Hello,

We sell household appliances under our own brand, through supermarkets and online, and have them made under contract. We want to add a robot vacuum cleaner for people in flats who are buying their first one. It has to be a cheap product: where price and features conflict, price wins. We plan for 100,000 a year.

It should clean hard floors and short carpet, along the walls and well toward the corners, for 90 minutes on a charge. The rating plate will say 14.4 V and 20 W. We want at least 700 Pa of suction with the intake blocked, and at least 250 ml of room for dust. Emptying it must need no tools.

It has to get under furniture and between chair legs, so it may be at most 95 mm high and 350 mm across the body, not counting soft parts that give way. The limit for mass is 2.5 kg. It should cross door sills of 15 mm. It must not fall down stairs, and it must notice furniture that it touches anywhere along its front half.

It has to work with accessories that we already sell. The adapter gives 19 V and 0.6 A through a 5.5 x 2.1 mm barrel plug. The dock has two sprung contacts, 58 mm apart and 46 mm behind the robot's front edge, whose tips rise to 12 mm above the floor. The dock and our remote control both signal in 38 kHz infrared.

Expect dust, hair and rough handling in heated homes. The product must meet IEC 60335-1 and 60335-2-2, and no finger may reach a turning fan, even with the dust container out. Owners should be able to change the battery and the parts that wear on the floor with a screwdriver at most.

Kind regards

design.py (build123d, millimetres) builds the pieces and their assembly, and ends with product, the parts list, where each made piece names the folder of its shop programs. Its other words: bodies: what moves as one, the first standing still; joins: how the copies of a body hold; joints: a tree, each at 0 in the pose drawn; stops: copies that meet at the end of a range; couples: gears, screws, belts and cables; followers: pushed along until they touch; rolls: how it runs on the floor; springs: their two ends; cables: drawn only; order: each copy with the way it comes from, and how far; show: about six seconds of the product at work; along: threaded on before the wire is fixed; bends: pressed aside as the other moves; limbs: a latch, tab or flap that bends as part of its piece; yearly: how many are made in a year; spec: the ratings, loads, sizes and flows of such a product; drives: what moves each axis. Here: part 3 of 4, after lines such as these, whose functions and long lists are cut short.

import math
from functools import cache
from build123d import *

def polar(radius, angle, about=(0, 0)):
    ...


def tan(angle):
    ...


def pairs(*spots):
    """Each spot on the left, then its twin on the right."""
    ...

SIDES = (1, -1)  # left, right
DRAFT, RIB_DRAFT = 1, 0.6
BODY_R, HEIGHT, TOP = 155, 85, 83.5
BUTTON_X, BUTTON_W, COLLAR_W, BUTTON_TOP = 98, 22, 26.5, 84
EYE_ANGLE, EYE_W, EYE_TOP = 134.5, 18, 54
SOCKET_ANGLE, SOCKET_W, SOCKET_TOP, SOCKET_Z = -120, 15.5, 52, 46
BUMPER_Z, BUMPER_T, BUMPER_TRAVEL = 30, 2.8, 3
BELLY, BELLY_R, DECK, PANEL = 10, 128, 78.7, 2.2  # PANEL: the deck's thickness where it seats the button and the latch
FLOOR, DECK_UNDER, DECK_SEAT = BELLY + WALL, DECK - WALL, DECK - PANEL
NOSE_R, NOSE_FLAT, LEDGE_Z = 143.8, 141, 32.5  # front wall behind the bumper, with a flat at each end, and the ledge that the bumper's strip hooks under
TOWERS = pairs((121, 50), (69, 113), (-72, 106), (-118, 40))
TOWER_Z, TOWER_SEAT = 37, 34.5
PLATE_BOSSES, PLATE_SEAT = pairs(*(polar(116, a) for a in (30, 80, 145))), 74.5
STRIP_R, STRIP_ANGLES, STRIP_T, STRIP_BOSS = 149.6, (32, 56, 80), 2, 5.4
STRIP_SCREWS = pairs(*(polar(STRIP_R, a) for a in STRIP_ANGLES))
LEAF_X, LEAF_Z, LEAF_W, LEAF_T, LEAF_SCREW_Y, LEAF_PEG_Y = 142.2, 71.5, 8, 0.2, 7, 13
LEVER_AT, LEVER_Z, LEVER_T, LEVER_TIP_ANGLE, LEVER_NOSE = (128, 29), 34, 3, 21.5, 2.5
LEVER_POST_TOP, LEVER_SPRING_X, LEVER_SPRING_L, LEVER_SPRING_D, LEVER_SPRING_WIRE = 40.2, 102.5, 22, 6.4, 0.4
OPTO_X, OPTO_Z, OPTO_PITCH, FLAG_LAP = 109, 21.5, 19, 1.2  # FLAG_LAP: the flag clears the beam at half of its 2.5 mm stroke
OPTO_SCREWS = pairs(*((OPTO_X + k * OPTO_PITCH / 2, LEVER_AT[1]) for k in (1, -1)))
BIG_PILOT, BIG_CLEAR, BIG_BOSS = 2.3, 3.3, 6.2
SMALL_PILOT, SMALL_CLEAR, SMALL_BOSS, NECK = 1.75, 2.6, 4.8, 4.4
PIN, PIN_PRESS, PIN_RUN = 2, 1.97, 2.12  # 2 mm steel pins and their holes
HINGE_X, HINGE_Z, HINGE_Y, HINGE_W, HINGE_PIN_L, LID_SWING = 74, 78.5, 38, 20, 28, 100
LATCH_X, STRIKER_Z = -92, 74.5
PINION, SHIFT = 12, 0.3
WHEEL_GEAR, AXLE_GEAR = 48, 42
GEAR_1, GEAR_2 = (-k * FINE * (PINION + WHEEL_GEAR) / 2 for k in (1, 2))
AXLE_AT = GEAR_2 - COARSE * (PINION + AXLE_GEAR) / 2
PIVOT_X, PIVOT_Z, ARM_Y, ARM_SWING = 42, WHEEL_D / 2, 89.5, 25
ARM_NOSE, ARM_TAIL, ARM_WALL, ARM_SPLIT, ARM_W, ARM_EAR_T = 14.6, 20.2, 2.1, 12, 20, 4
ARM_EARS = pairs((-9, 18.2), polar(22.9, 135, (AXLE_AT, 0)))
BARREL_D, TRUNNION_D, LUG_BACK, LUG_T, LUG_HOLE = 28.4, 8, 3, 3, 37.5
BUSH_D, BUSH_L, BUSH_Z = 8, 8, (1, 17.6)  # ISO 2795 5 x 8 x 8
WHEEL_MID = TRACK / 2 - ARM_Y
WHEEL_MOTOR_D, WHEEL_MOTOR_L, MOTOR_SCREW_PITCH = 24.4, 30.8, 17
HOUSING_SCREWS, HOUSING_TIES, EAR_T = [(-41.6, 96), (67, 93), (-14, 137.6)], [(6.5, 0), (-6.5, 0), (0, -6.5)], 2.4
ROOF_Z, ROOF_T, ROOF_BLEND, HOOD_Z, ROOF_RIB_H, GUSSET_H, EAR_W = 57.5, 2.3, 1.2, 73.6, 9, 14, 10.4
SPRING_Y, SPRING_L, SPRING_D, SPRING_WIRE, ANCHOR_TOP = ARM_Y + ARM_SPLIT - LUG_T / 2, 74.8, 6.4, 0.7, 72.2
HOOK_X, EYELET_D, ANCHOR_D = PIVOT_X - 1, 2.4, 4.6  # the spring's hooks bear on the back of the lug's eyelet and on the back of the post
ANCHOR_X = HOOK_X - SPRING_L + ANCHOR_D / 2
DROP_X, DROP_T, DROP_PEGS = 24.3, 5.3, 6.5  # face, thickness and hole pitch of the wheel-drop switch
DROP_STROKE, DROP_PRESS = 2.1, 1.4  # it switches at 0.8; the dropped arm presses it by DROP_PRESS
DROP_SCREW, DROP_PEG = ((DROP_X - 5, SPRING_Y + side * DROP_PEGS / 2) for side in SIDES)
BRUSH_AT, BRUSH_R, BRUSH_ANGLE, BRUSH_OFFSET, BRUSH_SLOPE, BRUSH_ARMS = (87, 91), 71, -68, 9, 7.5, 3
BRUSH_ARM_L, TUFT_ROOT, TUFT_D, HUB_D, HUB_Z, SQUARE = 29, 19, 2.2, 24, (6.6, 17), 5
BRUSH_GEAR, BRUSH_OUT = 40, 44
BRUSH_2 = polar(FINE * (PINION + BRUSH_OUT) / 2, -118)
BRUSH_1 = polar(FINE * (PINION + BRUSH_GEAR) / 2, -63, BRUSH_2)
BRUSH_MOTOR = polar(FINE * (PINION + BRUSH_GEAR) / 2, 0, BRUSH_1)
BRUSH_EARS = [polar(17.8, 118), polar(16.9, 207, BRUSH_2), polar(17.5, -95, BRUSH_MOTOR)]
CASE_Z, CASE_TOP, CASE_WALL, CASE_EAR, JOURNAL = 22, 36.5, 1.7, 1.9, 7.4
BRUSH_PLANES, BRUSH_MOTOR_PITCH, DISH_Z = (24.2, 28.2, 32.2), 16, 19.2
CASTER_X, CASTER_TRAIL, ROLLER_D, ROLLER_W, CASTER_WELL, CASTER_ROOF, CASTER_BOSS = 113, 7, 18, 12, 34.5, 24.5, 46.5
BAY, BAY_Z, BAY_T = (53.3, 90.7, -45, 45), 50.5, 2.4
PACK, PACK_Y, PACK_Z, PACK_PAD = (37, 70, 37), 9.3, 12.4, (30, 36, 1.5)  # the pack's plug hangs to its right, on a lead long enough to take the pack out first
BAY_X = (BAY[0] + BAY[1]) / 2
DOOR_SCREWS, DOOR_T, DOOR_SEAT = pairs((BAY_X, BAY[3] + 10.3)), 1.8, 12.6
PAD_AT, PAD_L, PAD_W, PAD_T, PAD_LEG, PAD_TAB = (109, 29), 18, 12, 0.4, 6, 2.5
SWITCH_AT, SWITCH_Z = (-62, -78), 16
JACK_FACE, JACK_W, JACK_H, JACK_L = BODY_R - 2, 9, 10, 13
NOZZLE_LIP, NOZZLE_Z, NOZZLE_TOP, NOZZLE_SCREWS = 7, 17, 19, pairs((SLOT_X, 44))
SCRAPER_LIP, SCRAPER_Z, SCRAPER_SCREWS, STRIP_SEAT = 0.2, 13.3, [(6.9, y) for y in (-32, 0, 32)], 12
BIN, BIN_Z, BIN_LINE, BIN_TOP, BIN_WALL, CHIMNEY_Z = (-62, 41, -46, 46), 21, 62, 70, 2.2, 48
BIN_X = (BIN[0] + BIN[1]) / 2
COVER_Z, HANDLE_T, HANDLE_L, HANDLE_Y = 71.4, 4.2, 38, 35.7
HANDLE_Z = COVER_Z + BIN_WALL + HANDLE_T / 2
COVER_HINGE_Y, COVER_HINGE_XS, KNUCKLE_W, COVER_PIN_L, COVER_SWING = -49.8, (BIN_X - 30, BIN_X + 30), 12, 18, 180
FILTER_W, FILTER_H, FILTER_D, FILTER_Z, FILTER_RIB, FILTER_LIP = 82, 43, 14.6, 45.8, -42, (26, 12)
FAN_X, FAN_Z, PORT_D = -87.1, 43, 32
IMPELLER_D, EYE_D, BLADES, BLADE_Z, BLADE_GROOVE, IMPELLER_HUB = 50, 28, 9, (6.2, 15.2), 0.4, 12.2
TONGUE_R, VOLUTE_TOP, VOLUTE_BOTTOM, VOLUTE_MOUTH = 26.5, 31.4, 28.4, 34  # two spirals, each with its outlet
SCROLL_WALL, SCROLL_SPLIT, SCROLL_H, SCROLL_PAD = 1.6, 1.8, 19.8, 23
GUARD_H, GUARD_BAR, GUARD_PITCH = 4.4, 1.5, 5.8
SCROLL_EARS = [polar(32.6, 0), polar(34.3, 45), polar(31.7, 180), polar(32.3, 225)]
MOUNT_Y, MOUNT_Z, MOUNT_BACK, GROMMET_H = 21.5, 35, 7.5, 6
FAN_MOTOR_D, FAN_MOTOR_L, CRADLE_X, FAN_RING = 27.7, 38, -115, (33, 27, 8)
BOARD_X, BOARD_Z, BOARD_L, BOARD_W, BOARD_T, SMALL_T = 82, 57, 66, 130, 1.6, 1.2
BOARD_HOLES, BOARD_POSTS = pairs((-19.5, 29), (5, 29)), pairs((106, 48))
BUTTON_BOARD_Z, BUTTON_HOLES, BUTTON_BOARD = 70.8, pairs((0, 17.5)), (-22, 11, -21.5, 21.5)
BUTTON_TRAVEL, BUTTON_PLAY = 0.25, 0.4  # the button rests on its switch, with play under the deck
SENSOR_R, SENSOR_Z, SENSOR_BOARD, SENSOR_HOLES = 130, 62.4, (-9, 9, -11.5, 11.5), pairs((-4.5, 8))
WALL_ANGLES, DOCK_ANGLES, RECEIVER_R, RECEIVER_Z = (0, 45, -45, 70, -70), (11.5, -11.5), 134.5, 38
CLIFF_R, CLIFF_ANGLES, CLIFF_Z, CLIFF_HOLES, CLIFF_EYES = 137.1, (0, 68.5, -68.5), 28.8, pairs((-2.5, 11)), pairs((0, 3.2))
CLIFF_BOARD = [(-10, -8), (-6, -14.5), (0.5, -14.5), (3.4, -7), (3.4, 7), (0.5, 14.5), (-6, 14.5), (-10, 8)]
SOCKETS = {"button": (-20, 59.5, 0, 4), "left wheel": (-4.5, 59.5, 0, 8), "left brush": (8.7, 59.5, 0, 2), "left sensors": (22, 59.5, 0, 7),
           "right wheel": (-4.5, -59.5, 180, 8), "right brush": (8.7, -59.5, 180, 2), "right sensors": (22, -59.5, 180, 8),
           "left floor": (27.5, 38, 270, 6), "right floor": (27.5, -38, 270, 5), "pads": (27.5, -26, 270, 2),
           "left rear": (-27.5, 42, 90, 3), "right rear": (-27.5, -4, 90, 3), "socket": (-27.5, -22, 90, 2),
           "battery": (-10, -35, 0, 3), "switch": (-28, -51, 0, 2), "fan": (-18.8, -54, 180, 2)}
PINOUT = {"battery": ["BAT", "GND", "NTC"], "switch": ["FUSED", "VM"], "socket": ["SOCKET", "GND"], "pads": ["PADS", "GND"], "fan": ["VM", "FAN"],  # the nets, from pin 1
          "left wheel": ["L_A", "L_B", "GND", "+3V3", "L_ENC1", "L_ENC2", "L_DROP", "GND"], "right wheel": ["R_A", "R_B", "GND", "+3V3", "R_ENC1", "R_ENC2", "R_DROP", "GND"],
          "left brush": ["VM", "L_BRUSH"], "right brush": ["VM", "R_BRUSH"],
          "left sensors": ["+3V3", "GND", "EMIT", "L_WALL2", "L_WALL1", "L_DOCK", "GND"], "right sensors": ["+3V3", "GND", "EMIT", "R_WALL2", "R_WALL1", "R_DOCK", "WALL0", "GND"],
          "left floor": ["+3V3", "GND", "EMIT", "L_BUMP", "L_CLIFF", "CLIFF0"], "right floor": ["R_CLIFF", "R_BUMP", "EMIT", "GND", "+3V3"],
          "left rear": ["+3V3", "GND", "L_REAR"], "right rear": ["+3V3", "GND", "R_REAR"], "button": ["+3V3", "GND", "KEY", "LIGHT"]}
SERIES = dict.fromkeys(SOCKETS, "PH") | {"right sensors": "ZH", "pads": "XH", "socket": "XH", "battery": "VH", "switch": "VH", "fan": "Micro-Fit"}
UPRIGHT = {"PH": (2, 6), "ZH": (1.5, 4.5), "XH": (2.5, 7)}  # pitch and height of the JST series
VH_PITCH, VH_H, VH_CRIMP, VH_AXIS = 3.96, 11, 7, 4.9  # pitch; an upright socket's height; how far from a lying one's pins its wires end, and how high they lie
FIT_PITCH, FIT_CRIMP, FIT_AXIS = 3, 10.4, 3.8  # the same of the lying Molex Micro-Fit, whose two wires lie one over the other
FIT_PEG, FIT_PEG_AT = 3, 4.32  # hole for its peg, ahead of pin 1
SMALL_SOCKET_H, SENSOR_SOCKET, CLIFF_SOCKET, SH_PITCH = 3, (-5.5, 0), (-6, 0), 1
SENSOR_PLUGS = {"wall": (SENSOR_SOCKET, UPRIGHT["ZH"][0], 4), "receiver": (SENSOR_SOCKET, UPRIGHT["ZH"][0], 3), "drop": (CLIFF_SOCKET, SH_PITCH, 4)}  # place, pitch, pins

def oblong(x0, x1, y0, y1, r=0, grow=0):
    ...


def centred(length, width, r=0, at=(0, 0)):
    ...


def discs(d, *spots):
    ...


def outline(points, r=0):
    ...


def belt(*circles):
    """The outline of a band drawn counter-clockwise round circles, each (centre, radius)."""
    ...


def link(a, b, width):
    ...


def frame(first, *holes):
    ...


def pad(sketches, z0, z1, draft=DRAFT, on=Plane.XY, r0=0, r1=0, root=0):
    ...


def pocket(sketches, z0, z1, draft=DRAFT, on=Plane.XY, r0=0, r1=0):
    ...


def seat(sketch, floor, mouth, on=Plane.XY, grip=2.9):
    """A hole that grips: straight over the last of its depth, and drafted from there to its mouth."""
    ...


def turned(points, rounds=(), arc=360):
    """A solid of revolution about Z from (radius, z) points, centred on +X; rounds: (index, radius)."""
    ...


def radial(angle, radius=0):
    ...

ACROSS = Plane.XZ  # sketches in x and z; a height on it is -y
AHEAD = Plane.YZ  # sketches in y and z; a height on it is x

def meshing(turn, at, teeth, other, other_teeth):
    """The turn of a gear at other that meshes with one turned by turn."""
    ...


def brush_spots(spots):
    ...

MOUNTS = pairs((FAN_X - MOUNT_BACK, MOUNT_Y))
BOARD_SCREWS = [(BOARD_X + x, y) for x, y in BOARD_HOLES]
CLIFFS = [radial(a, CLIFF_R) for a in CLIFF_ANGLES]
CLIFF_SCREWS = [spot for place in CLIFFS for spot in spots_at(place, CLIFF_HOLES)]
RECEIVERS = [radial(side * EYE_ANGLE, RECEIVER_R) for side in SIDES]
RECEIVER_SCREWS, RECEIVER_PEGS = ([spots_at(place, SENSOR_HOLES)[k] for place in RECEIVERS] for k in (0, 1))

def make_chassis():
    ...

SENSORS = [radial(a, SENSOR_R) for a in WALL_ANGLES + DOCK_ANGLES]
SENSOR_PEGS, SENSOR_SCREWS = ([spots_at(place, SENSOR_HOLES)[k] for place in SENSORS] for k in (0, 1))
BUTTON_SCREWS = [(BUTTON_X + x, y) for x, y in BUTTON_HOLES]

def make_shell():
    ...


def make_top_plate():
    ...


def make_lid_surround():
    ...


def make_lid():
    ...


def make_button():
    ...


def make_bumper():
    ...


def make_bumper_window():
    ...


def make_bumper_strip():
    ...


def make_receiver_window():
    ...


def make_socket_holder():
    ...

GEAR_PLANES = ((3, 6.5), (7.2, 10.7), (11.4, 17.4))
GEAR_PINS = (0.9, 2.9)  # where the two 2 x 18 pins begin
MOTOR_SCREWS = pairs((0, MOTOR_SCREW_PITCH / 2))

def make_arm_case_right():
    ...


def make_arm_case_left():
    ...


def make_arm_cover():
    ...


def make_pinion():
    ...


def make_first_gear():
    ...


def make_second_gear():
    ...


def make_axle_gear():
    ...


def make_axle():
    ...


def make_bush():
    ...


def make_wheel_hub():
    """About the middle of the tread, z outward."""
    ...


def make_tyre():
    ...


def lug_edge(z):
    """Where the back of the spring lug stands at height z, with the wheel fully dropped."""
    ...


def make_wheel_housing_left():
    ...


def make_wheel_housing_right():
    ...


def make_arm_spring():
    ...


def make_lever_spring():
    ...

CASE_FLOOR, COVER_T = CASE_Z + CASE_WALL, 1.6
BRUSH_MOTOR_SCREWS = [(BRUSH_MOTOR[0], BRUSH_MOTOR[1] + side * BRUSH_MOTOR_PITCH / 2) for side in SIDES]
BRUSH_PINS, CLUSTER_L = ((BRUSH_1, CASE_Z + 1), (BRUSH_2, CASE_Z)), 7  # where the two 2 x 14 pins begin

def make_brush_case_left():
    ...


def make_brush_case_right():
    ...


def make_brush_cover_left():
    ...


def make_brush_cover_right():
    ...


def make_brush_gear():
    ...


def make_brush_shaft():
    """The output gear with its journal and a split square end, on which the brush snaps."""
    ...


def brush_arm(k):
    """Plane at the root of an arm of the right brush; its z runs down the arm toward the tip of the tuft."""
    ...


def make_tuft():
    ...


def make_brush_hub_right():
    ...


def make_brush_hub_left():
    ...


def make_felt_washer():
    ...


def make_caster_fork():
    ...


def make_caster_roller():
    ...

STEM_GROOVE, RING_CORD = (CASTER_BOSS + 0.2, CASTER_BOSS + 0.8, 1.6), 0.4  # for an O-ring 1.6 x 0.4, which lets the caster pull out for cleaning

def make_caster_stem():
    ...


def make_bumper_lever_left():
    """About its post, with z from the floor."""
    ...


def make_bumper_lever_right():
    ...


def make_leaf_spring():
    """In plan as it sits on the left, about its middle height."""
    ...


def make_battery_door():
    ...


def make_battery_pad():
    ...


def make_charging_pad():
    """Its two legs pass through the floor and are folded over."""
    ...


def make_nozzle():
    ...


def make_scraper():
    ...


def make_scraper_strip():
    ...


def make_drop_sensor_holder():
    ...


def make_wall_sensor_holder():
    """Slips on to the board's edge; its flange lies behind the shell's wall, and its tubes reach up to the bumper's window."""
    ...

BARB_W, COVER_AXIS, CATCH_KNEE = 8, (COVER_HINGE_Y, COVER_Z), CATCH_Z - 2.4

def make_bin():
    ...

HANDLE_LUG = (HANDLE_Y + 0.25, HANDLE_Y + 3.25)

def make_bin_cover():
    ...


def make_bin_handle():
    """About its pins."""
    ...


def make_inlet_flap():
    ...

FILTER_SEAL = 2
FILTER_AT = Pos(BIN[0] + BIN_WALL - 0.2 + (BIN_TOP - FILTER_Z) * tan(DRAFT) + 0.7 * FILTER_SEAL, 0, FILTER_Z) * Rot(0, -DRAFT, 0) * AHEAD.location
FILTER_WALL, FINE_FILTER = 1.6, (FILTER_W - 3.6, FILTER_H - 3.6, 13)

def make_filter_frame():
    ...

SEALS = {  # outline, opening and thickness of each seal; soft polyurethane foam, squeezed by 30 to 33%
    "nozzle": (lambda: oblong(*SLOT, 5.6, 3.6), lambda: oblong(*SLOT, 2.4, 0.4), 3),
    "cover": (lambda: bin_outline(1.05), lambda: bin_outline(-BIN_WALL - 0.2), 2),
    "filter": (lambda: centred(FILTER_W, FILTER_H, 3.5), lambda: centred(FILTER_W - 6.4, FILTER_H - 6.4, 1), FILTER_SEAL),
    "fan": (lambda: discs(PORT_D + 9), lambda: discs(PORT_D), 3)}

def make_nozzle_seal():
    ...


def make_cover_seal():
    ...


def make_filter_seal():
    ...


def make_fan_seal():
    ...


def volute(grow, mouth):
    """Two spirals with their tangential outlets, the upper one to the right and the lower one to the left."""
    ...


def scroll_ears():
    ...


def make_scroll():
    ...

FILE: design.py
@cache
def make_scroll_plate():
    shelf = MOUNT_Z - FAN_Z
    with BuildPart() as p:
        pad([volute(SCROLL_WALL, VOLUTE_MOUTH), *scroll_ears()], 0, SCROLL_SPLIT, 0)
        pad(frame(volute(-0.15, VOLUTE_MOUTH), volute(-1.15, VOLUTE_MOUTH + 4), oblong(-40, 0, 0, 40), oblong(0, 40, -40, 0)), SCROLL_SPLIT - 0.5, SCROLL_SPLIT + 1.2, 0)  # register
        pad([centred(12.4, 2.25, 0, (side * MOUNT_Y, shelf)) for side in SIDES], 0.5, -MOUNT_BACK - 5.5, RIB_DRAFT)
        for side in SIDES:  # forks for the grommets
            pocket(link((side * MOUNT_Y, -MOUNT_BACK), (side * MOUNT_Y, -20), 6.9), -shelf - 3, -shelf + 3, 0, ACROSS)
        pocket([discs(10.1), discs(BIG_CLEAR, *MOTOR_SCREWS), discs(SMALL_CLEAR, *SCROLL_EARS)], -0.1, SCROLL_SPLIT + 1, 0)
    return p.part


def blades(width):
    """Swept back against the turn, which is counter-clockwise; they begin at 23 degrees and end at 30."""
    with BuildSketch() as blade:
        SlotArc(Edge.make_three_point_arc(polar(EYE_D / 2 - 0.5, 0), polar(19, -37), polar(IMPELLER_D / 2 - 1.5, -57)), width)
    return [Rot(0, 0, 360 / BLADES * k) * blade.sketch for k in range(BLADES)]


@cache
def make_impeller():
    z0, z1 = BLADE_Z
    with BuildPart() as p:
        add(turned([(0, z0 - 1.4), (IMPELLER_D / 2, z0 - 1.4), (IMPELLER_D / 2, z0), (7, z0), (3.3, z0 + 2.5), (2.9, IMPELLER_HUB), (0, IMPELLER_HUB)]))
        seat(discs(2.28), IMPELLER_HUB, 0)  # pressed on the knurled 2.3 mm motor shaft
        pad(blades(1.3), z0 - 0.5, z1 + BLADE_GROOVE)
    return p.part


@cache
def make_impeller_shroud():
    z, eye, neck = BLADE_Z[1], EYE_D / 2, SCROLL_PAD - GUARD_H - 0.8
    with BuildPart() as p:
        add(turned([(eye + 1, z), (IMPELLER_D / 2, z), (IMPELLER_D / 2, z + 1.2), (eye + 1.3, z + 1.2), (eye + 1.2, neck), (eye, neck), (eye + 0.1, z + 0.9)]))
        pocket(blades(1.2), z - 0.1, z + BLADE_GROOVE, 0)  # the blades are welded into these grooves
    return p.part


def make_motor_ring():
    with BuildPart() as p:
        pad(frame(discs(FAN_RING[0]), discs(FAN_RING[1])), -FAN_RING[2] / 2, FAN_RING[2] / 2, 0)
    return p.part


# Bare circuit boards

BOARDS = {  # outline, holes, thickness
    "main": (lambda: centred(BOARD_L, BOARD_W, 3), BOARD_HOLES, BOARD_T),
    "button": (lambda: oblong(*BUTTON_BOARD, 1.5), BUTTON_HOLES, SMALL_T),
    "sensor": (lambda: oblong(*SENSOR_BOARD, 1.5), SENSOR_HOLES, SMALL_T),
    "drop": (lambda: outline(CLIFF_BOARD), CLIFF_HOLES, SMALL_T)}
BOARD_HOLE = 2.4


def board(name):
    shape, holes, thickness = BOARDS[name]
    with BuildPart() as p:
        pad(frame(shape(), discs(BOARD_HOLE, *holes)), 0, thickness, 0)
    return p.part


def make_main_board():
    x, y = SOCKETS["fan"][:2]
    with BuildPart() as p:
        add(board("main"))
        pocket(discs(FIT_PEG, (x, y - FIT_PITCH / 2 - FIT_PEG_AT)), 0, BOARD_T, 0)
    return p.part


def make_button_board():
    return board("button")


def make_wall_sensor_board():
    return board("sensor")


def make_receiver_board():
    return board("sensor")


def make_drop_sensor_board():
    return board("drop")


# Bought parts, to their catalogue sizes

def screw(d, length, head, high, point):
    """Pan head with a cross recess; the shank points down."""
    with BuildPart() as p:
        add(turned([(0, -length), (d * (0.1 if point else 0.38), -length), (d / 2, -length + d * (0.8 if point else 0.12)), (d / 2, 0), (head / 2, 0), (head / 2, high * 0.55), (head * 0.33, high), (0, high)]))
        pocket([centred(head * 0.55, d * 0.22), centred(d * 0.22, head * 0.55)], high * 0.4, high + 1, 0)
    return p.part


def make_pin(length):
    with BuildPart() as p:
        pad(discs(PIN), 0, length, 0)
        chamfer(p.edges().filter_by(GeomType.CIRCLE), 0.2)
    return p.part


def make_washer():
    with BuildPart() as p:
        pad(frame(discs(6), discs(2.7)), 0, 0.5, 0)
    return p.part


def make_o_ring():
    with BuildPart() as p:
        Torus((STEM_GROOVE[2] + RING_CORD) / 2, RING_CORD / 2)
    return p.part


def make_motor(d, length, shaft, boss, screws, thread, deep, encoder=False):
    """The can of a brushed motor, its face at z = 0 and its terminals behind."""
    with BuildPart() as p:
        add(turned([(0, -length), (d / 2, -length), (d / 2, -0.6), (d / 2 - 0.6, 0), (boss / 2, 0), (boss / 2, 1.5), (0, 1.5)]))
        pocket(discs(d - 7.4), -length + 2.5, -deep - 1, 0)
        if encoder:  # Hall sensor board and its plug
            pad(belt(((0, 0), d / 2 - 0.5), ((-13, 0), 7)), -length + 0.1, -length - 1.2, 0)
            pad(centred(4.5, 11, 0, (-15.5, 0)), -length - 1, -length - 4.2, 0)
        else:
            pad([centred(0.5, 2.4, 0, (side * (d / 2 - 3), 0)) for side in SIDES], -length + 0.5, -length - 2.5, 0)
        pocket(discs(shaft + 0.06), -length - 2 if encoder else -length + 1, 2, 0)
        pocket(discs(thread, *screws), -deep, 1, 0)
    return p.part


def make_rotor(d, length, shaft, reach, deep, encoder=False):
    with BuildPart() as p:
        pad(discs(shaft), -length - 4.6 if encoder else -length + 1.2, reach, 0)
        pad(discs(d - 8.2), -length + 2.7, -deep - 1.2, 0)
        if encoder:
            pad(discs(13), -length - 1.8, -length - 4.4, 0)
    return p.part


def make_drop_switch():
    """Subminiature microswitch; its face at x = 0, lying on z = 0."""
    with BuildPart() as p:
        pad(oblong(-7, 0, -6.4, 6.4), 0, DROP_T, 0)
        pad([oblong(-10, -6, y - 0.2, y + 0.2) for y in (-5.08, 0, 5.08)], 2.4, 3.4, 0)
        pocket(discs(2.3, *pairs((-5, DROP_PEGS / 2))), -1, 7, 0)
        pocket(oblong(-5.8, 1, -0.7, 0.7), 1.1, 4.2, 0)
    return p.part


def make_drop_plunger():
    with BuildPart() as p:
        pad(oblong(DROP_STROKE - 5.8, lug_edge(ROOF_Z + 4.1) + DROP_PRESS - DROP_X, -0.6, 0.6), 1.2, 4.1, 0)
    return p.part


def make_optical_switch():
    with BuildPart() as p:
        pad(link(*((k * OPTO_PITCH / 2, 0) for k in SIDES), 6), 0, 2, 0)
        pad([oblong(k * 1.7, k * 6.2, -3, 3) for k in SIDES], 1, 10, 0)
        pocket(discs(SMALL_CLEAR, *((k * OPTO_PITCH / 2, 0) for k in SIDES)), -1, 3, 0)
    return p.part


TACT_H = DECK_SEAT + 0.5 - BUTTON_BOARD_Z - SMALL_T


def make_tact_switch():
    with BuildPart() as p:
        pad(centred(6, 6), 0, 3.6, 0)
        pocket(discs(3.6), 2 - BUTTON_TRAVEL, 4, 0)
    return p.part


def make_tact_plunger():
    with BuildPart() as p:
        pad(discs(3.5), 2, TACT_H, 0)
    return p.part


def make_rocker_switch():
    """KCD1; the panel's face is at z = 0 and the body above it."""
    with BuildPart() as p:
        pad(centred(21, 15, 1), -2, 0, 0)
        pad(centred(18.8, 12.7), 0, 11, 0)
        barb = [(9.3, 2.05), (10, 2.05), (10, 2.6), (9.3, 7)]
        pad([outline([(k * x, z) for x, z in barb]) for k in SIDES], -4, 4, 0, ACROSS)
        pad(outline([(-8, -1.9), (-8, -5), (0, -3), (8, -2.4), (8, -1.9)]), -5, 5, 0, ACROSS)
        pad([centred(0.8, 4.8, 0, (k * 3.5, 0)) for k in SIDES], 10, 17, 0)
    return p.part


def make_jack():
    """Its mouth at x = 0."""
    with BuildPart() as p:
        pad(centred(JACK_W, JACK_H), 0, -JACK_L, 0, AHEAD)
        pocket(frame(discs(6), discs(2)), 1, -9.5, 0, AHEAD)
        pad([centred(0.4, 2.4, 0, (k * 2.5, 0)) for k in SIDES], 1 - JACK_L, -JACK_L - 3.5, 0, AHEAD)
    return p.part


def make_latch():
    """The deck's top is at z = 0."""
    with BuildPart() as p:
        pad(centred(7, 9), 0, -15, 0)
        pad(centred(9, 11, 0.5), 0, 0.8, 0)
        barb = [(3.4, -2.25), (4.1, -2.25), (4.1, -2.8), (3.4, -7)]
        pad([outline([(k * x, z) for x, z in barb]) for k in SIDES], -2, 2, 0, ACROSS)
        pocket(centred(4.2, 7), 1, STRIKER_Z - DECK - 1, 0)
    return p.part

def make_latch_jaws():
    z = STRIKER_Z - DECK
    jaw = [(3.4, z - 1), (3.4, z - 0.2), (2.3, z), (2.3, z + 3.6), (1.6, z + 3.6), (0.7, z + 2.5), (0.7, z + 2.05), (1.5, z + 1.6), (1.5, z)]
    with BuildPart() as p:
        pad(outline(jaw + [(-y, h) for y, h in reversed(jaw)]), -2, 2, 0, AHEAD)
    return p.part


def make_battery():
    with BuildPart() as p:
        pad(centred(PACK[0], PACK[2], 9.2, (0, PACK[2] / 2)), -PACK[1] / 2, PACK[1] / 2, 0, ACROSS)
    return p.part


def make_grommet():
    half = GROMMET_H / 2
    with BuildPart() as p:
        add(turned([(NECK / 2, -half), (5, -half), (5, -1.05), (3.5, -1.05), (3.5, 1.05), (5, 1.05), (5, half), (NECK / 2, half)]))
    return p.part


def make_mesh():
    with BuildPart() as p:
        pad(centred(FILTER_W - 9, FILTER_H - 5, 2), FILTER_D, FILTER_D + 0.2, 0)
    return p.part


def make_fine_filter():
    width, height, depth = FINE_FILTER
    top, pleats = FILTER_D - FILTER_WALL, 12  # the pleats run across, so that each leads to the port
    with BuildPart() as p:
        pad(frame(centred(width, height, 1.6), centred(width - 2.4, height - 2.4, 0.5)), top - depth, top, 0)
        folds = [((height - 2) * (k / (2 * pleats) - 0.5), top - (1.9 if k % 2 else depth - 0.3)) for k in range(2 * pleats + 1)]
        pad(outline(folds + [(x, z + 1.6) for x, z in reversed(folds)]), 1 - width / 2, width / 2 - 1, 0, AHEAD)
    return p.part


# Where the groups stand

FLIP = Rot(180, 0, 0)
SIDE_NAMES = {1: "left", -1: "right"}
ARMS = [Plane((PIVOT_X, side * ARM_Y, PIVOT_Z), (1, 0, 0), (0, side, 0)).location for side in SIDES]
TURN_1 = meshing(0, (0, 0), PINION, (GEAR_1, 0), WHEEL_GEAR)
TURN_2 = meshing(TURN_1, (GEAR_1, 0), PINION, (GEAR_2, 0), WHEEL_GEAR)
TURN_AXLE = meshing(TURN_2, (GEAR_2, 0), PINION, (AXLE_AT, 0), AXLE_GEAR)
FAN = Pos(FAN_X, 0, FAN_Z) * AHEAD.location
CASTER = Pos(CASTER_X, 0)
ROLLER = Pos(CASTER_X - CASTER_TRAIL, 0, ROLLER_D / 2) * Rot(90, 0, 0)
HANDLE = Pos(BIN_X, 0, HANDLE_Z)
DROP_SWITCHES = [Pos(DROP_X, side * SPRING_Y, ROOF_Z) for side in SIDES]
TACT = Pos(BUTTON_X, 0, BUTTON_BOARD_Z + SMALL_T)
SPRING_Z = PIVOT_Z + LUG_HOLE
BRUSH_MOTOR_L, BRUSH_MOTOR_Z = 12.5, CASE_TOP + COVER_T


def brush_place(side, at=(0, 0), z=0):
    return Pos(BRUSH_AT[0] + at[0], side * (BRUSH_AT[1] + at[1]), z)


def brush_turns(side):
    """How the brush, the second gear, the first gear and the pinion are turned, so that they mesh."""
    o, b2, b1, m = ((x, side * y) for x, y in ((0, 0), BRUSH_2, BRUSH_1, BRUSH_MOTOR))
    turns = [-side * BRUSH_ANGLE]
    for a, teeth, b in ((o, BRUSH_OUT, b2), (b2, BRUSH_GEAR, b1), (b1, BRUSH_GEAR, m)):
        turns.append(meshing(turns[-1], a, teeth, b, PINION))
    return [Rot(0, 0, turn) for turn in turns]


def tuft_place(side, k):
    arm = brush_arm(k)
    flip = lambda v: (v.X, -side * v.Y, v.Z)
    return brush_place(side) * brush_turns(side)[0] * Plane(flip(arm.origin), flip(arm.x_dir), flip(arm.z_dir)).location


def from_above(spots, z):
    return [Pos(x, y, z) for x, y in spots]


def from_below(spots, z):
    return [Pos(x, y, z) * FLIP for x, y in spots]


def across(x, y, z, side):
    """Points a piece's z toward that side."""
    return Pos(x, y, z) * Rot(-side * 90, 0, 0)


NECKS = [Pos(ANCHOR_X, side * SPRING_Y, ANCHOR_TOP) for side in SIDES] + from_above(pairs(LEVER_AT), LEVER_POST_TOP) + from_above(MOUNTS, MOUNT_Z + GROMMET_H / 2)

if __name__ == "__main__":
    big, small, long = screw(2.9, 9.5, 5.5, 2.4, True), screw(2.2, 6.5, 4.2, 1.8, True), screw(2.2, 10, 4.2, 1.8, True)
    m3, m2 = screw(3, 5, 5.6, 2.4, False), screw(2, 3, 4, 1.6, False)
    pin12, pin14, pin18, lid_pin, cover_pin = (make_pin(length) for length in (12, 14, 18, HINGE_PIN_L, COVER_PIN_L))
    wheel_motor = make_motor(WHEEL_MOTOR_D, WHEEL_MOTOR_L, 2, 6.2, MOTOR_SCREWS, 3, 3.8, encoder=True)
    wheel_rotor = make_rotor(WHEEL_MOTOR_D, WHEEL_MOTOR_L, 2, 8, 3.8, encoder=True)
    brush_motor = make_motor(WHEEL_MOTOR_D, BRUSH_MOTOR_L, 2, 6.2, pairs((0, BRUSH_MOTOR_PITCH / 2)), 2, 2.2)
    brush_rotor = make_rotor(WHEEL_MOTOR_D, BRUSH_MOTOR_L, 2, 7, 2.2)
    fan_motor = make_motor(FAN_MOTOR_D, FAN_MOTOR_L, 2.3, 10, MOTOR_SCREWS, 3, 4)
    fan_rotor = make_rotor(FAN_MOTOR_D, FAN_MOTOR_L, 2.3, 12.5, 4)
    bush, washer, grommet, opto = make_bush(), make_washer(), make_grommet(), make_optical_switch()
    wall_board, receiver_board, drop_board = make_wall_sensor_board(), make_receiver_board(), make_drop_sensor_board()
    assembly = Compound(children=[
        Location() * make_chassis(),  # Chassis-1
        Location() * make_shell(),  # Upper shell-1
        Location() * make_top_plate(),  # Top plate-1
        Location() * make_lid_surround(),  # Lid surround-1
        Location() * make_lid(),  # Lid-1
        *[across(HINGE_X, side * (HINGE_Y - HINGE_PIN_L / 2), HINGE_Z, side) * lid_pin for side in SIDES],  # Lid pin
        Pos(LATCH_X, 0, DECK) * make_latch(),  # Lid latch-1
        Pos(LATCH_X, 0, DECK) * make_latch_jaws(),  # Lid latch jaws-1
        Pos(BUTTON_X, 0) * make_button(),  # Button-1
        *[radial(side * EYE_ANGLE) * make_receiver_window() for side in SIDES],  # Receiver window
        radial(SOCKET_ANGLE) * make_socket_holder(),  # Socket holder-1
        radial(SOCKET_ANGLE, JACK_FACE) * Pos(0, 0, SOCKET_Z) * make_jack(),  # Charging socket-1
        Location() * make_bumper(),  # Bumper-1
        Location() * make_bumper_window(),  # Bumper window-1
        Location() * make_bumper_strip(),  # Bumper strip-1
        *[Pos(0, 0, LEAF_Z) * turn * make_leaf_spring() for turn in (Location(), FLIP)],  # Bumper leaf spring
        Pos(*LEVER_AT) * make_bumper_lever_left(),  # Left bumper lever-1
        Pos(LEVER_AT[0], -LEVER_AT[1]) * make_bumper_lever_right(),  # Right bumper lever-1
        across(LEVER_SPRING_X, -LEVER_SPRING_L / 2, LEVER_Z + LEVER_T / 2, 1) * make_lever_spring(),  # Lever spring-1
        *[Pos(OPTO_X, side * LEVER_AT[1], OPTO_Z) * opto for side in SIDES],  # Optical switch
        ARMS[0] * make_arm_case_left(),  # Left arm case-1
        ARMS[1] * make_arm_case_right(),  # Right arm case-1
        *[arm * make_arm_cover() for arm in ARMS],  # Arm cover
        *[arm * wheel_motor for arm in ARMS],  # Wheel motor
        *[arm * wheel_rotor for arm in ARMS],  # Wheel motor rotor
        *[arm * Pos(0, 0, GEAR_PLANES[0][0] - 0.5) * make_pinion() for arm in ARMS],  # Motor pinion
        *[arm * Pos(GEAR_1, 0, GEAR_PLANES[0][0]) * Rot(0, 0, TURN_1) * make_first_gear() for arm in ARMS],  # First gear
        *[arm * Pos(GEAR_2, 0, GEAR_PLANES[1][0]) * Rot(0, 0, TURN_2) * make_second_gear() for arm in ARMS],  # Second gear
        *[arm * Pos(AXLE_AT, 0) * Rot(0, 0, TURN_AXLE) * make_axle_gear() for arm in ARMS],  # Axle gear
        *[arm * Pos(AXLE_AT, 0) * Rot(0, 0, TURN_AXLE) * make_axle() for arm in ARMS],  # Wheel axle
        *[arm * Pos(x, 0, z) * pin18 for arm in ARMS for x, z in zip((GEAR_1, GEAR_2), GEAR_PINS)],  # Gear pin
        *[arm * Pos(AXLE_AT, 0, z) * bush for arm in ARMS for z in BUSH_Z],  # Axle bush
        *[arm * Pos(AXLE_AT, 0, WHEEL_MID) * make_wheel_hub() for arm in ARMS],  # Wheel hub
        *[arm * Pos(AXLE_AT, 0, WHEEL_MID) * make_tyre() for arm in ARMS],  # Tyre
        Location() * make_wheel_housing_left(),  # Left wheel housing-1
        Location() * make_wheel_housing_right(),  # Right wheel housing-1
        *[Pos(HOOK_X, side * SPRING_Y, SPRING_Z) * Rot(0, -90, 0) * make_arm_spring() for side in SIDES],  # Arm spring
        *[place * make_drop_switch() for place in DROP_SWITCHES],  # Wheel drop switch
        *[place * make_drop_plunger() for place in DROP_SWITCHES],  # Wheel drop plunger
        brush_place(1) * make_brush_case_left(),  # Left brush case-1
        brush_place(-1) * make_brush_case_right(),  # Right brush case-1
        brush_place(1) * make_brush_cover_left(),  # Left brush cover-1
        brush_place(-1) * make_brush_cover_right(),  # Right brush cover-1
        *[brush_place(side, BRUSH_MOTOR, BRUSH_MOTOR_Z) * FLIP * brush_motor for side in SIDES],  # Brush motor
        *[brush_place(side, BRUSH_MOTOR, BRUSH_MOTOR_Z) * FLIP * brush_rotor for side in SIDES],  # Brush motor rotor
        *[brush_place(side, BRUSH_MOTOR, BRUSH_PLANES[2] - 0.8) * brush_turns(side)[3] * make_pinion() for side in SIDES],  # Motor pinion
        *[brush_place(side, at, z + CLUSTER_L) * brush_turns(side)[k] * FLIP * make_brush_gear() for side in SIDES for k, at, z in ((2, BRUSH_1, BRUSH_PLANES[1]), (1, BRUSH_2, BRUSH_PLANES[0]))],  # Brush gear
        *[brush_place(side, at, z) * pin14 for side in SIDES for at, z in BRUSH_PINS],  # Brush gear pin
        *[brush_place(side) * brush_turns(side)[0] * make_brush_shaft() for side in SIDES],  # Brush output gear
        *[brush_place(side, z=HUB_Z[1]) * make_felt_washer() for side in SIDES],  # Felt washer
        brush_place(1) * brush_turns(1)[0] * make_brush_hub_left(),  # Left brush hub-1
        brush_place(-1) * brush_turns(-1)[0] * make_brush_hub_right(),  # Right brush hub-1
        *[tuft_place(side, k) * make_tuft() for side in SIDES for k in range(BRUSH_ARMS)],  # Bristle tuft
        CASTER * make_caster_fork(),  # Caster fork-1
        CASTER * make_caster_stem(),  # Caster stem-1
        CASTER * Pos(0, 0, STEM_GROOVE[0] + RING_CORD / 2) * make_o_ring(),  # Caster ring-1
        ROLLER * make_caster_roller(),  # Caster roller-1
        ROLLER * Pos(0, 0, -9) * pin18,  # Caster pin-1
        Location() * make_nozzle(),  # Nozzle-1
        Pos(0, 0, NOZZLE_TOP) * make_nozzle_seal(),  # Nozzle seal-1
        Location() * make_scraper(),  # Scraper-1
        Location() * make_scraper_strip(),  # Scraper strip-1
        Location() * make_bin(),  # Dust bin-1
        Location() * make_bin_cover(),  # Bin cover-1
        *[Pos(x - COVER_PIN_L / 2, *COVER_AXIS) * Rot(0, 90, 0) * cover_pin for x in COVER_HINGE_XS],  # Cover pin
        Pos(0, 0, COVER_Z - SEALS["cover"][2]) * make_cover_seal(),  # Cover seal-1
        HANDLE * make_bin_handle(),  # Bin handle-1
        *[HANDLE * across(0, side * (HANDLE_LUG[1] - 12), 0, side) * pin12 for side in SIDES],  # Handle pin
        Location() * make_inlet_flap(),  # Inlet flap-1
        FILTER_AT * make_filter_frame(),  # Prefilter frame-1
        FILTER_AT * make_mesh(),  # Prefilter mesh-1
        FILTER_AT * make_fine_filter(),  # Fine filter-1
        FILTER_AT * Pos(0, 0, -0.7 * FILTER_SEAL) * make_filter_seal(),  # Filter seal-1
        FAN * make_scroll(),  # Fan scroll-1
        FAN * make_scroll_plate(),  # Scroll plate-1
        FAN * fan_motor,  # Fan motor-1
        FAN * fan_rotor,  # Fan motor rotor-1
        FAN * make_impeller(),  # Impeller-1
        FAN * make_impeller_shroud(),  # Impeller shroud-1
        FAN * Pos(0, 0, SCROLL_PAD) * make_fan_seal(),  # Fan seal-1
        FAN * Pos(0, 0, CRADLE_X - FAN_X) * make_motor_ring(),  # Motor ring-1
        *[place * grommet for place in from_above(MOUNTS, MOUNT_Z)],  # Fan grommet
        Pos(BAY_X, PACK_Y, PACK_Z) * make_battery(),  # Battery-1
        Pos(BAY_X, PACK_Y, BAY_Z - PACK_PAD[2]) * make_battery_pad(),  # Battery pad-1
        Location() * make_battery_door(),  # Battery door-1
        *[Pos(*at) * make_charging_pad() for at in pairs(PAD_AT)],  # Charging pad
        Pos(*SWITCH_AT, SWITCH_Z) * make_rocker_switch(),  # Main switch-1
        Pos(BOARD_X, 0, BOARD_Z) * make_main_board(),  # Main board-1
        Pos(BUTTON_X, 0, BUTTON_BOARD_Z) * make_button_board(),  # Button board-1
        TACT * make_tact_switch(),  # Tact switch-1
        TACT * make_tact_plunger(),  # Tact plunger-1
        *[place * Pos(0, 0, SENSOR_Z) * FLIP * wall_board for place in SENSORS[:len(WALL_ANGLES)]],  # Wall sensor board
        *[place * make_wall_sensor_holder() for place in SENSORS[:len(WALL_ANGLES)]],  # Wall sensor holder
        *[place * Pos(0, 0, SENSOR_Z) * FLIP * receiver_board for place in SENSORS[len(WALL_ANGLES):]],  # Receiver board
        *[place * Pos(0, 0, RECEIVER_Z) * receiver_board for place in RECEIVERS],  # Receiver board
        *[place * make_drop_sensor_holder() for place in CLIFFS],  # Drop sensor holder
        *[place * Pos(0, 0, CLIFF_Z) * drop_board for place in CLIFFS],  # Drop sensor board
        *[place * big for place in from_below(TOWERS, TOWER_SEAT - 1)],  # Shell screw
        *[place * big for place in from_above(pairs(*HOUSING_SCREWS), PIVOT_Z + EAR_T)],  # Housing screw
        *[place * big for place in from_above(brush_spots(BRUSH_EARS), BRUSH_MOTOR_Z)],  # Brush drive screw
        *[place * big for place in from_below(DOOR_SCREWS, DOOR_SEAT)],  # Door screw
        *[place * small for place in from_below(PLATE_BOSSES, PLATE_SEAT)],  # Top plate screw
        *[place * small for place in from_below(STRIP_SCREWS, BUMPER_Z - STRIP_T)],  # Strip screw
        *[place * small for place in from_below(SCRAPER_SCREWS, STRIP_SEAT - 1.6)],  # Scraper screw
        *[place * small for place in from_above(NOZZLE_SCREWS, NOZZLE_TOP)],  # Nozzle screw
        *[place * small for place in from_above(OPTO_SCREWS, OPTO_Z + 2)],  # Switch screw
        *[place * small for place in from_above(BOARD_SCREWS, BOARD_Z + BOARD_T)],  # Main board screw
        *[place * small for place in from_below(BUTTON_SCREWS, BUTTON_BOARD_Z) + from_below(SENSOR_SCREWS, SENSOR_Z - SMALL_T)],  # Upper board screw
        *[place * small for place in from_above(CLIFF_SCREWS, CLIFF_Z + SMALL_T) + from_above(RECEIVER_SCREWS, RECEIVER_Z + SMALL_T)],  # Lower board screw
        *[arm * place * long for arm in ARMS for place in from_above(ARM_EARS, ARM_SPLIT + ARM_EAR_T)],  # Arm screw
        *[FAN * place * small for place in from_below(SCROLL_EARS, 0)],  # Scroll screw
        *[Pos(LEAF_X + LEAF_T, side * LEAF_SCREW_Y, LEAF_Z) * Rot(0, 90, 0) * small for side in SIDES],  # Leaf screw
        *[place * long for place in from_above(pairs(DROP_SCREW), ROOF_Z + DROP_T)],  # Drop switch screw
        *[place * washer for place in NECKS],  # Washer
        *[place * Pos(0, 0, 0.5) * small for place in NECKS],  # Post screw
        *[arm * place * m3 for arm in ARMS for place in from_above(MOTOR_SCREWS, 2)],  # Motor screw
        *[FAN * place * m3 for place in from_above(MOTOR_SCREWS, SCROLL_SPLIT)],  # Motor screw
        *[brush_place(side, at, CASE_TOP) * FLIP * m2 for side in SIDES for at in BRUSH_MOTOR_SCREWS],  # Brush motor screw
    ])


# The product

X, Y, Z, BACK, DOWN = [1, 0, 0], [0, 1, 0], [0, 0, 1], [-1, 0, 0], [0, 0, -1]


def copies(name, *numbers):
    return [f"{name}-{n}" for n in numbers]


def all_of(name, count):
    return copies(name, *range(1, count + 1))


def made(folder, material, finish, **more):
    return {"folder": folder, "material": material, "finish": finish, **more}


def bought(name, finish, grams, **more):
    return {"bought": name, "finish": finish, "grams": grams, **more}


def tapped(d, pitch, spots, deep):
    return [{"male": False, "d": d, "pitch": pitch, "from": [x, y, 0], "to": [x, y, -deep]} for x, y in spots]


def put(names, way=Z, travel=100, **more):
    return {"put": [names] if isinstance(names, str) else names, "from": way, "travel": travel, **more}


def first(*names):
    return {"put": list(names)}


def group(name, *steps):
    return {"group": name, "steps": list(steps)}


def hinge(name, on, at, axis, **more):
    return {"name": name, "type": "hinge", "on": on, "moves": name, "at": list(at), "axis": axis, **more}


def slide(name, axis, at, span, on="frame", **more):
    return {"name": name, "type": "slide", "on": on, "moves": name, "at": list(at), "axis": axis, "range": span, **more}


def cable(d, finish, corners, starts_on="frame"):
    """A wire through its corners, each rounded to a little over three diameters."""
    points, radius = [Vector(c) for c in corners], 3.3 * d
    ways = [(b - a).normalized() for a, b in zip(points, points[1:])]
    through = [(points[0], ways[0])]
    for corner, a, b in zip(points[1:], ways, ways[1:]):
        cut = radius * tan(a.get_angle(b) / 2)
        through += [(corner - a * cut, a), (corner + b * cut, b)]
    through.append((points[-1], ways[-1]))
    return {"d": d, "finish": finish, "through": [[starts_on if k == 0 else "frame", [round(v, 2) for v in p], [round(v, 3) for v in way]] for k, (p, way) in enumerate(through)]}


def half_pitches(pin, pins):
    """How far a pin lies from the middle of its row."""
    return 2 * pin - pins - 1


def plug(name, room, pin):
    """The last two corners of a wire to a pin of a socket of the main board: down into an upright one from a height, or into a lying one from a distance."""
    (x, y, angle, pins), top = SOCKETS[name], BOARD_Z + BOARD_T
    along = half_pitches(pin, pins)
    if SERIES[name] == "VH":
        return [(BOARD_X + x + along * VH_PITCH / 2, y - VH_CRIMP - out, top + VH_AXIS) for out in (room, 0)]
    if SERIES[name] == "Micro-Fit":
        return [(BOARD_X + x, y - FIT_CRIMP - out, top + FIT_AXIS + along * FIT_PITCH / 2) for out in (room, 0)]
    pitch, height = UPRIGHT[SERIES[name]]
    x, y = polar(along * pitch / 2, angle, (BOARD_X + x, y))
    return (x, y, room), (x, y, top + height)


def slack(side, lane):
    """The service loop of a lead from the shell, folded back beside the bin's well."""
    return [(x, side * lane, z) for x, z in ((30, 53), (-25, 53), (-25, 73.5), (66, 73.5))]


def pin_of(socket, net, near=1):
    """The pin that carries a net; of two, the one that is nearer to another pin."""
    return min((pin for pin, name in enumerate(PINOUT[socket], 1) if name == net), key=lambda pin: abs(pin - near))


def lead(d, finish, spread, corners, socket, height, net, back="GND", starts_on="frame"):
    """Two cores side by side, the return black, from terminals that lie spread either side of the first corner to the pins of their nets in a socket of the main board."""
    cores, live = [], pin_of(socket, net)
    for k, colour, pin in ((1, finish, live), (-1, BLACK, pin_of(socket, back, live))):
        shifts = [Vector(spread) * k] * 2 + [Vector(0.6, 0.6, 0.6) * (d * k / math.sqrt(2))] * (len(corners) - 2)
        cores.append(cable(d, colour, [*(Vector(c) + shift for c, shift in zip(corners, shifts)), *plug(socket, height + 0.4 * d * k, pin)], starts_on))
    return cores


def sensor_lead(place, kind, z, height, corners, *to):
    """From a small board's socket, which has the output on its last pin and ground on its second."""
    (u, v), pitch, pins = SENSOR_PLUGS[kind]
    out, ground = ((place * Pos(u, v + half_pitches(pin, pins) * pitch / 2)).position for pin in (pins, 2))
    x, y, _ = (out + ground) / 2
    return lead(1.1, WIRE, (out - ground) / 2, [(x, y, z), (x, y, height), *corners], *to)


BLACK, SILVER, WHITE, GEARS = "#18181a plastic", "#bfc1c3 paint", "#f6f6f4 plastic", "#efeadb plastic"
POM, FOAM, RED_WIRE, WIRE = "acetal (POM)", "#3a3a3c plastic", "#c0281e plastic", "#e0b020 plastic"
WHEEL_MOTOR = "brushed DC motor 370, 12 V 4500 rpm 3 W, with knurled shaft, Hall encoder and suppression capacitor"
BRUSH_MOTOR_NAME = "brushed DC motor 300, 12 V 6100 rpm 0.8 W, with knurled shaft and suppression capacitor"
FAN_MOTOR = "brushed DC fan motor 380, 12 V 15000 rpm 12 W, with knurled shaft and suppression capacitor"
MICROSWITCH, TACT_SWITCH, LATCH = "subminiature microswitch 12.8 x 5.3 with a 2.1 mm plunger stroke, 30 V 0.1 A", "tact switch 6 x 6 x 5, 12 V 50 mA", "push-push latch with sprung jaws"

pieces = {
    "Chassis": made("chassis", "ABS", "#2a2422 plastic"),
    "Upper shell": made("upper_shell", "ABS", SILVER),
    "Top plate": made("top_plate", "ABS", WHITE),
    "Lid surround": made("lid_surround", "ABS", "#a9abac paint"),
    "Lid": made("lid", "ABS", WHITE),
    "Button": made("button", "PC", "#a6a9aa plastic"),
    "Receiver window": made("receiver_window", "PC", "#3c2226 plastic"),
    "Socket holder": made("socket_holder", "ABS", "#2a2422 plastic"),
    "Bumper": made("bumper", "ABS", SILVER),
    "Bumper window": made("bumper_window", "PC", "#2e211c plastic"),
    "Bumper strip": made("bumper_strip", "ABS", "#2a2422 plastic"),
    "Bumper leaf spring": made("leaf_spring", "stainless spring steel 301", "stainless steel", flexible=True),
    "Left bumper lever": made("bumper_lever_left", POM, BLACK),
    "Right bumper lever": made("bumper_lever_right", POM, BLACK),
    "Lever spring": made("lever_spring", "stainless steel 304", "stainless steel"),
    "Left arm case": made("arm_case_left", "ABS", BLACK),
    "Right arm case": made("arm_case_right", "ABS", BLACK),
    "Arm cover": made("arm_cover", "ABS", BLACK),
    "Motor pinion": made("motor_pinion", POM, GEARS),
    "First gear": made("first_gear", POM, GEARS),
    "Second gear": made("second_gear", POM, GEARS),
    "Axle gear": made("axle_gear", POM, GEARS),
    "Wheel axle": made("wheel_axle", "cold-heading steel C10C", "nickel"),
    "Wheel hub": made("wheel_hub", "ABS", BLACK),
    "Tyre": made("tyre", "TPE", "#48484a plastic"),
    "Left wheel housing": made("wheel_housing_left", "ABS", BLACK),
    "Right wheel housing": made("wheel_housing_right", "ABS", BLACK),
    "Arm spring": made("arm_spring", "spring steel", "steel"),
    "Left brush case": made("brush_case_left", "PA6", BLACK),
    "Right brush case": made("brush_case_right", "PA6", BLACK),
    "Left brush cover": made("brush_cover_left", "PA6", BLACK),
    "Right brush cover": made("brush_cover_right", "PA6", BLACK),
    "Brush gear": made("brush_gear", POM, GEARS),
    "Brush output gear": made("brush_output_gear", POM, GEARS),
    "Felt washer": made("felt_washer", "felt", "#d8d4c8 plastic"),
    "Left brush hub": made("brush_hub_left", "TPU", BLACK),
    "Right brush hub": made("brush_hub_right", "TPU", BLACK),
    "Caster fork": made("caster_fork", POM, BLACK),
    "Caster stem": made("caster_stem", "cold-heading steel C10C", "nickel"),
    "Caster roller": made("caster_roller", POM, "#d8d8d4 plastic"),
    "Nozzle": made("nozzle", "ABS", "#d9791e plastic"),
    "Nozzle seal": made("nozzle_seal", "foam", FOAM),
    "Scraper": made("scraper", "TPE", "#48484a plastic"),
    "Scraper strip": made("scraper_strip", "ABS", BLACK),
    "Dust bin": made("dust_bin", "ABS", BLACK),
    "Bin cover": made("bin_cover", "ABS", BLACK),
    "Cover seal": made("cover_seal", "foam", FOAM),
    "Bin handle": made("bin_handle", "ABS", "#77797b plastic"),
    "Inlet flap": made("inlet_flap", "rubber EPDM", "black rubber"),
    "Prefilter frame": made("prefilter_frame", "PP", "#77797b plastic"),
    "Filter seal": made("filter_seal", "foam", FOAM),
    "Fan scroll": made("fan_scroll", "ABS", BLACK),
    "Scroll plate": made("scroll_plate", "ABS", BLACK),
    "Impeller": made("impeller", "ABS", "#8c8e92 plastic"),
    "Impeller shroud": made("impeller_shroud", "ABS", "#8c8e92 plastic"),
    "Fan seal": made("fan_seal", "foam", FOAM),
    "Motor ring": made("motor_ring", "rubber EPDM", "black rubber"),
    "Battery pad": made("battery_pad", "foam", FOAM),
    "Battery door": made("battery_door", "ABS", "#2a2422 plastic"),
    "Charging pad": made("charging_pad", "brass C260", "nickel", set=True),
    "Wall sensor holder": made("wall_sensor_holder", "ABS", BLACK),
    "Drop sensor holder": made("drop_sensor_holder", "ABS", BLACK),
    "Main board": made("main_board", "FR4", "#1c4f9c plastic"),
    "Button board": made("button_board", "FR4", "#1d6b38 plastic"),
    "Wall sensor board": made("wall_sensor_board", "FR4", "#1d6b38 plastic"),
    "Receiver board": made("receiver_board", "FR4", "#1d6b38 plastic"),
    "Drop sensor board": made("drop_sensor_board", "FR4", "#1d6b38 plastic"),
    "Wheel motor": bought(WHEEL_MOTOR, "zinc steel", 40, threads=tapped(3, 0.5, MOTOR_SCREWS, 3.8)),
    "Wheel motor rotor": bought(WHEEL_MOTOR, "steel", 17),
    "Brush motor": bought(BRUSH_MOTOR_NAME, "zinc steel", 16, threads=tapped(2, 0.4, pairs((0, BRUSH_MOTOR_PITCH / 2)), 2.2)),
    "Brush motor rotor": bought(BRUSH_MOTOR_NAME, "steel", 6),
    "Fan motor": bought(FAN_MOTOR, "zinc steel", 55, threads=tapped(3, 0.5, MOTOR_SCREWS, 4)),
    "Fan motor rotor": bought(FAN_MOTOR, "steel", 25),
    "Battery": bought("lithium-ion battery pack 14.4 V 2.4 Ah, four 18650 cells, with protection circuit, thermistor and a JST VH plug", "#2f7fd0 plastic", 200),
    "Wheel drop switch": bought(MICROSWITCH, BLACK, 0.5),
    "Wheel drop plunger": bought(MICROSWITCH, RED_WIRE, 0.05),
    "Tact switch": bought(TACT_SWITCH, BLACK, 0.25),
    "Tact plunger": bought(TACT_SWITCH, BLACK, 0.05),
    "Lid latch": bought(LATCH, BLACK, 1.2, material=POM),
    "Lid latch jaws": bought(LATCH, BLACK, 0.2, material=POM, flexible=True),
    "Optical switch": bought("slotted optical switch, 3.4 mm gap, 3.3 V, with lead", BLACK, 1),
    "Main switch": bought("rocker switch KCD1, 6 A, snap-in", BLACK, 4, material="PA6"),
    "Charging socket": bought("DC barrel socket 5.5 x 2.1, 24 V 2 A", BLACK, 1.5),
    "Axle bush": bought("sintered bronze bush ISO 2795 5 x 8 x 8, oiled", "bronze", 1.6, material="sintered bronze"),
    "Bristle tuft": bought("tuft of nylon bristles 0.2 mm", "#232124 plastic", 0.4, material="PA6", flexible=True),

    "Fan grommet": bought("rubber grommet 4.4 x 7 x 10", "black rubber", 0.4, material="rubber"),
    "Prefilter mesh": bought("woven PP filter mesh, 0.2 mm", "#dcdcdc plastic", 0.2, material="PP", flexible=True),
    "Fine filter": bought("pleated EPA filter 78 x 39 x 13", "#f2f0e8 plastic", 7),
    "Caster ring": {"bought": "ORING 1.6x0.4"},
    "Washer": {"bought": "ISO7089 M2.5"},
    "Motor screw": {"bought": "ISO7045 M3x5"},
    "Brush motor screw": {"bought": "ISO7045 M2x3"},
    "Brush gear pin": {"bought": "ISO2338 2x14"},
    "Gear pin": {"bought": "ISO2338 2x18"},
    **{name: bought(f"knurled steel hinge pin 2 x {length}", "steel", length / 40, material="steel") for name, length in (("Lid pin", HINGE_PIN_L), ("Cover pin", COVER_PIN_L), ("Handle pin", 12), ("Caster pin", 18))},
    **{f"{name} screw": {"bought": "TAPPING 2.9x9.5"} for name in ("Shell", "Housing", "Brush drive", "Door")},
    **{f"{name} screw": {"bought": "TAPPING 2.2x6.5"} for name in ("Top plate", "Strip", "Scraper", "Nozzle", "Switch", "Main board", "Upper board", "Lower board", "Scroll", "Leaf", "Post")},
    **{f"{name} screw": {"bought": "TAPPING 2.2x10"} for name in ("Arm", "Drop switch")},
}

BIN_LIFT, CATCH_BEND = 75, 3.5
bodies = {
    "frame": ["Chassis-1"],
    "lid": ["Lid-1", *all_of("Lid pin", 2)],
    "bin": ["Dust bin-1", "Inlet flap-1", "Prefilter frame-1", "Prefilter mesh-1", "Fine filter-1", "Filter seal-1"],
    "bin cover": ["Bin cover-1", "Cover seal-1", *all_of("Cover pin", 2)],
    "handle": ["Bin handle-1", *all_of("Handle pin", 2)],
    "button": ["Button-1", "Tact plunger-1"],
    "bumper": ["Bumper-1", "Bumper window-1", "Bumper strip-1", *all_of("Strip screw", 6)],
    "caster swivel": ["Caster fork-1", "Caster stem-1", "Caster ring-1", "Caster pin-1"],
    "caster roller": ["Caster roller-1"],
    "fan": ["Fan motor rotor-1", "Impeller-1", "Impeller shroud-1"],
}
joins = [
    ["Lid pin-1", "Lid-1", "press"], ["Lid pin-2", "Lid-1", "press"], ["Lid latch-1", "Upper shell-1", "snap"],
    ["Handle pin-1", "Bin handle-1", "press"], ["Handle pin-2", "Bin handle-1", "press"],
    ["Cover pin-1", "Bin cover-1", "press"], ["Cover pin-2", "Bin cover-1", "press"], ["Cover seal-1", "Bin cover-1", "glue"], ["Inlet flap-1", "Dust bin-1", "glue"],
    ["Prefilter mesh-1", "Prefilter frame-1", "weld"], ["Filter seal-1", "Dust bin-1", "glue"],
    ["Bumper window-1", "Bumper-1", "glue"], ["Charging socket-1", "Socket holder-1", "press"], ["Main switch-1", "Chassis-1", "snap"],
    ["Charging pad-1", "Chassis-1", "stake"], ["Charging pad-2", "Chassis-1", "stake"], ["Tact switch-1", "Button board-1", "solder"],
    ["Caster stem-1", "Caster fork-1", "press"], ["Caster pin-1", "Caster fork-1", "press"], ["Caster ring-1", "Caster stem-1", "snap"],  # the ring is stretched into its groove; it is a retainer, not a seal
    ["Impeller-1", "Fan motor rotor-1", "press"], ["Impeller shroud-1", "Impeller-1", "weld"], ["Motor ring-1", "Fan motor-1", "press"],
    ["Fan seal-1", "Fan scroll-1", "glue"], ["Nozzle seal-1", "Nozzle-1", "glue"], ["Battery pad-1", "Chassis-1", "glue"],
]
joints = [
    hinge("lid", "frame", (HINGE_X, 0, HINGE_Z), Y, range=[0, LID_SWING], holds_by=["Lid latch jaws-1", "Lid-1"]),  # a push bends its rear 1.2 mm further down, which frees the latch
    slide("bin", Z, (BIN_X, 0, BIN_Z), [0, BIN_LIFT], comes_out=True, holds_by="hand", after={"lid": LID_SWING}),  # in use the shut lid holds it down
    hinge("bin cover", "bin", (BIN_X, *COVER_AXIS), X, range=[0, COVER_SWING], holds_by=["Bin cover-1", "Dust bin-1"], after={"lid": LID_SWING, "bin": BIN_LIFT, "cover catch": CATCH_BEND}),
    hinge("handle", "bin cover", (BIN_X, 0, HANDLE_Z), Y, range=[0, 180], holds_by="hand", after={"lid": LID_SWING}),
    slide("button", DOWN, (BUTTON_X, 0, TOP), [-BUTTON_PLAY, BUTTON_TRAVEL], holds_by=["Tact plunger-1", "Tact switch-1"]),
    slide("bumper", BACK, (NOSE_R, 0, LEDGE_Z), [0, BUMPER_TRAVEL]),  # on a side hit it swings about its far end and slides along the dovetail's flank, and trips the near switch only
    hinge("caster swivel", "frame", (CASTER_X, 0, CASTER_ROOF), Z),
    hinge("caster roller", "caster swivel", ROLLER.position, Y),
    hinge("fan", "frame", (FAN_X, 0, FAN_Z), X),
]
stops = [
    {"joint": "lid", "at": 0, "between": ["Lid-1", "Lid latch jaws-1"]}, {"joint": "lid", "at": LID_SWING, "between": ["Lid-1", "Upper shell-1"]},
    {"joint": "bin", "at": 0, "between": ["Dust bin-1", "Chassis-1"]},
    *({"joint": "bin cover", "at": at, "between": [piece, "Dust bin-1"]} for at, piece in ((0, "Cover seal-1"), (COVER_SWING, "Bin cover-1"))),
    *({"joint": "handle", "at": at, "between": ["Bin handle-1", "Bin cover-1"]} for at in (0, 180)),
    {"joint": "button", "at": -BUTTON_PLAY, "between": ["Button-1", "Upper shell-1"]}, {"joint": "button", "at": BUTTON_TRAVEL, "between": ["Tact plunger-1", "Tact switch-1"]},
    *({"joint": "bumper", "at": at, "between": [piece, "Chassis-1"]} for at, piece in ((0, "Bumper strip-1"), (BUMPER_TRAVEL, "Bumper-1"))),
]
drives = [{"joint": "fan", "by": ["Fan motor-1", "Fan motor rotor-1"], "rated": 0.006, "peak": 0.03, "speed": 15000 * 6}]
springs = [{"copy": "Lever spring-1", **{end: [f"{SIDE_NAMES[side]} lever", [LEVER_SPRING_X, side * LEVER_SPRING_L / 2, LEVER_Z + LEVER_T / 2]] for end, side in (("from", -1), ("to", 1))}}]
couples, followers, wheel_steps, brush_steps = [], [], [], []

# Supply: the 14.4 V 2.4 Ah pack feeds the main board through JST VH plugs, 0.5 mm2 wire, a slow 5 A fuse and the main switch: about 1.4 A in use, and 5.6 A if all five motors stall.
# 14.4 V, pulsed: each wheel motor from an H-bridge (limited to 0.54 A); the fan (1.2 A, 3.9 A stalled, on a Micro-Fit plug) and each brush motor (0.1 A, 0.3 A stalled) from a low-side transistor,
# each over a shunt of its own, by which the controller ramps it up and cuts it off when it jams.
# 3.3 V, 0.15 A from a step-down converter that the pack or the 19 V inlet feeds: controller, encoders, drop switches, optical switches, drop and wall sensors, receivers and button.
# 19 V 0.6 A from the socket or the pads, each behind a diode, then a resettable fuse and a surge diode, feeds a charger chip (16.8 V, 0.55 A), which also starts on a flat pack.
# The main switch cuts all drives, and the button stops them. So does a drop switch, once its wheel runs unloaded or the drop sensors see no floor: a wheel that pulls hard at a sill swings its arm down too.
# The two brush motors are wired opposite ways round, so that both brushes sweep inward. Sensors that share a plug have their supply, emitter and ground cores spliced ahead of it.
HANGING, STANDING = SENSOR_Z - SMALL_T - SMALL_SOCKET_H, CLIFF_Z + SMALL_T + SMALL_SOCKET_H
FAN_TAIL, BUTTON_LEAD_Z = FAN_X - FAN_MOTOR_L - 2.5, BUTTON_BOARD_Z + SMALL_T + 1.5
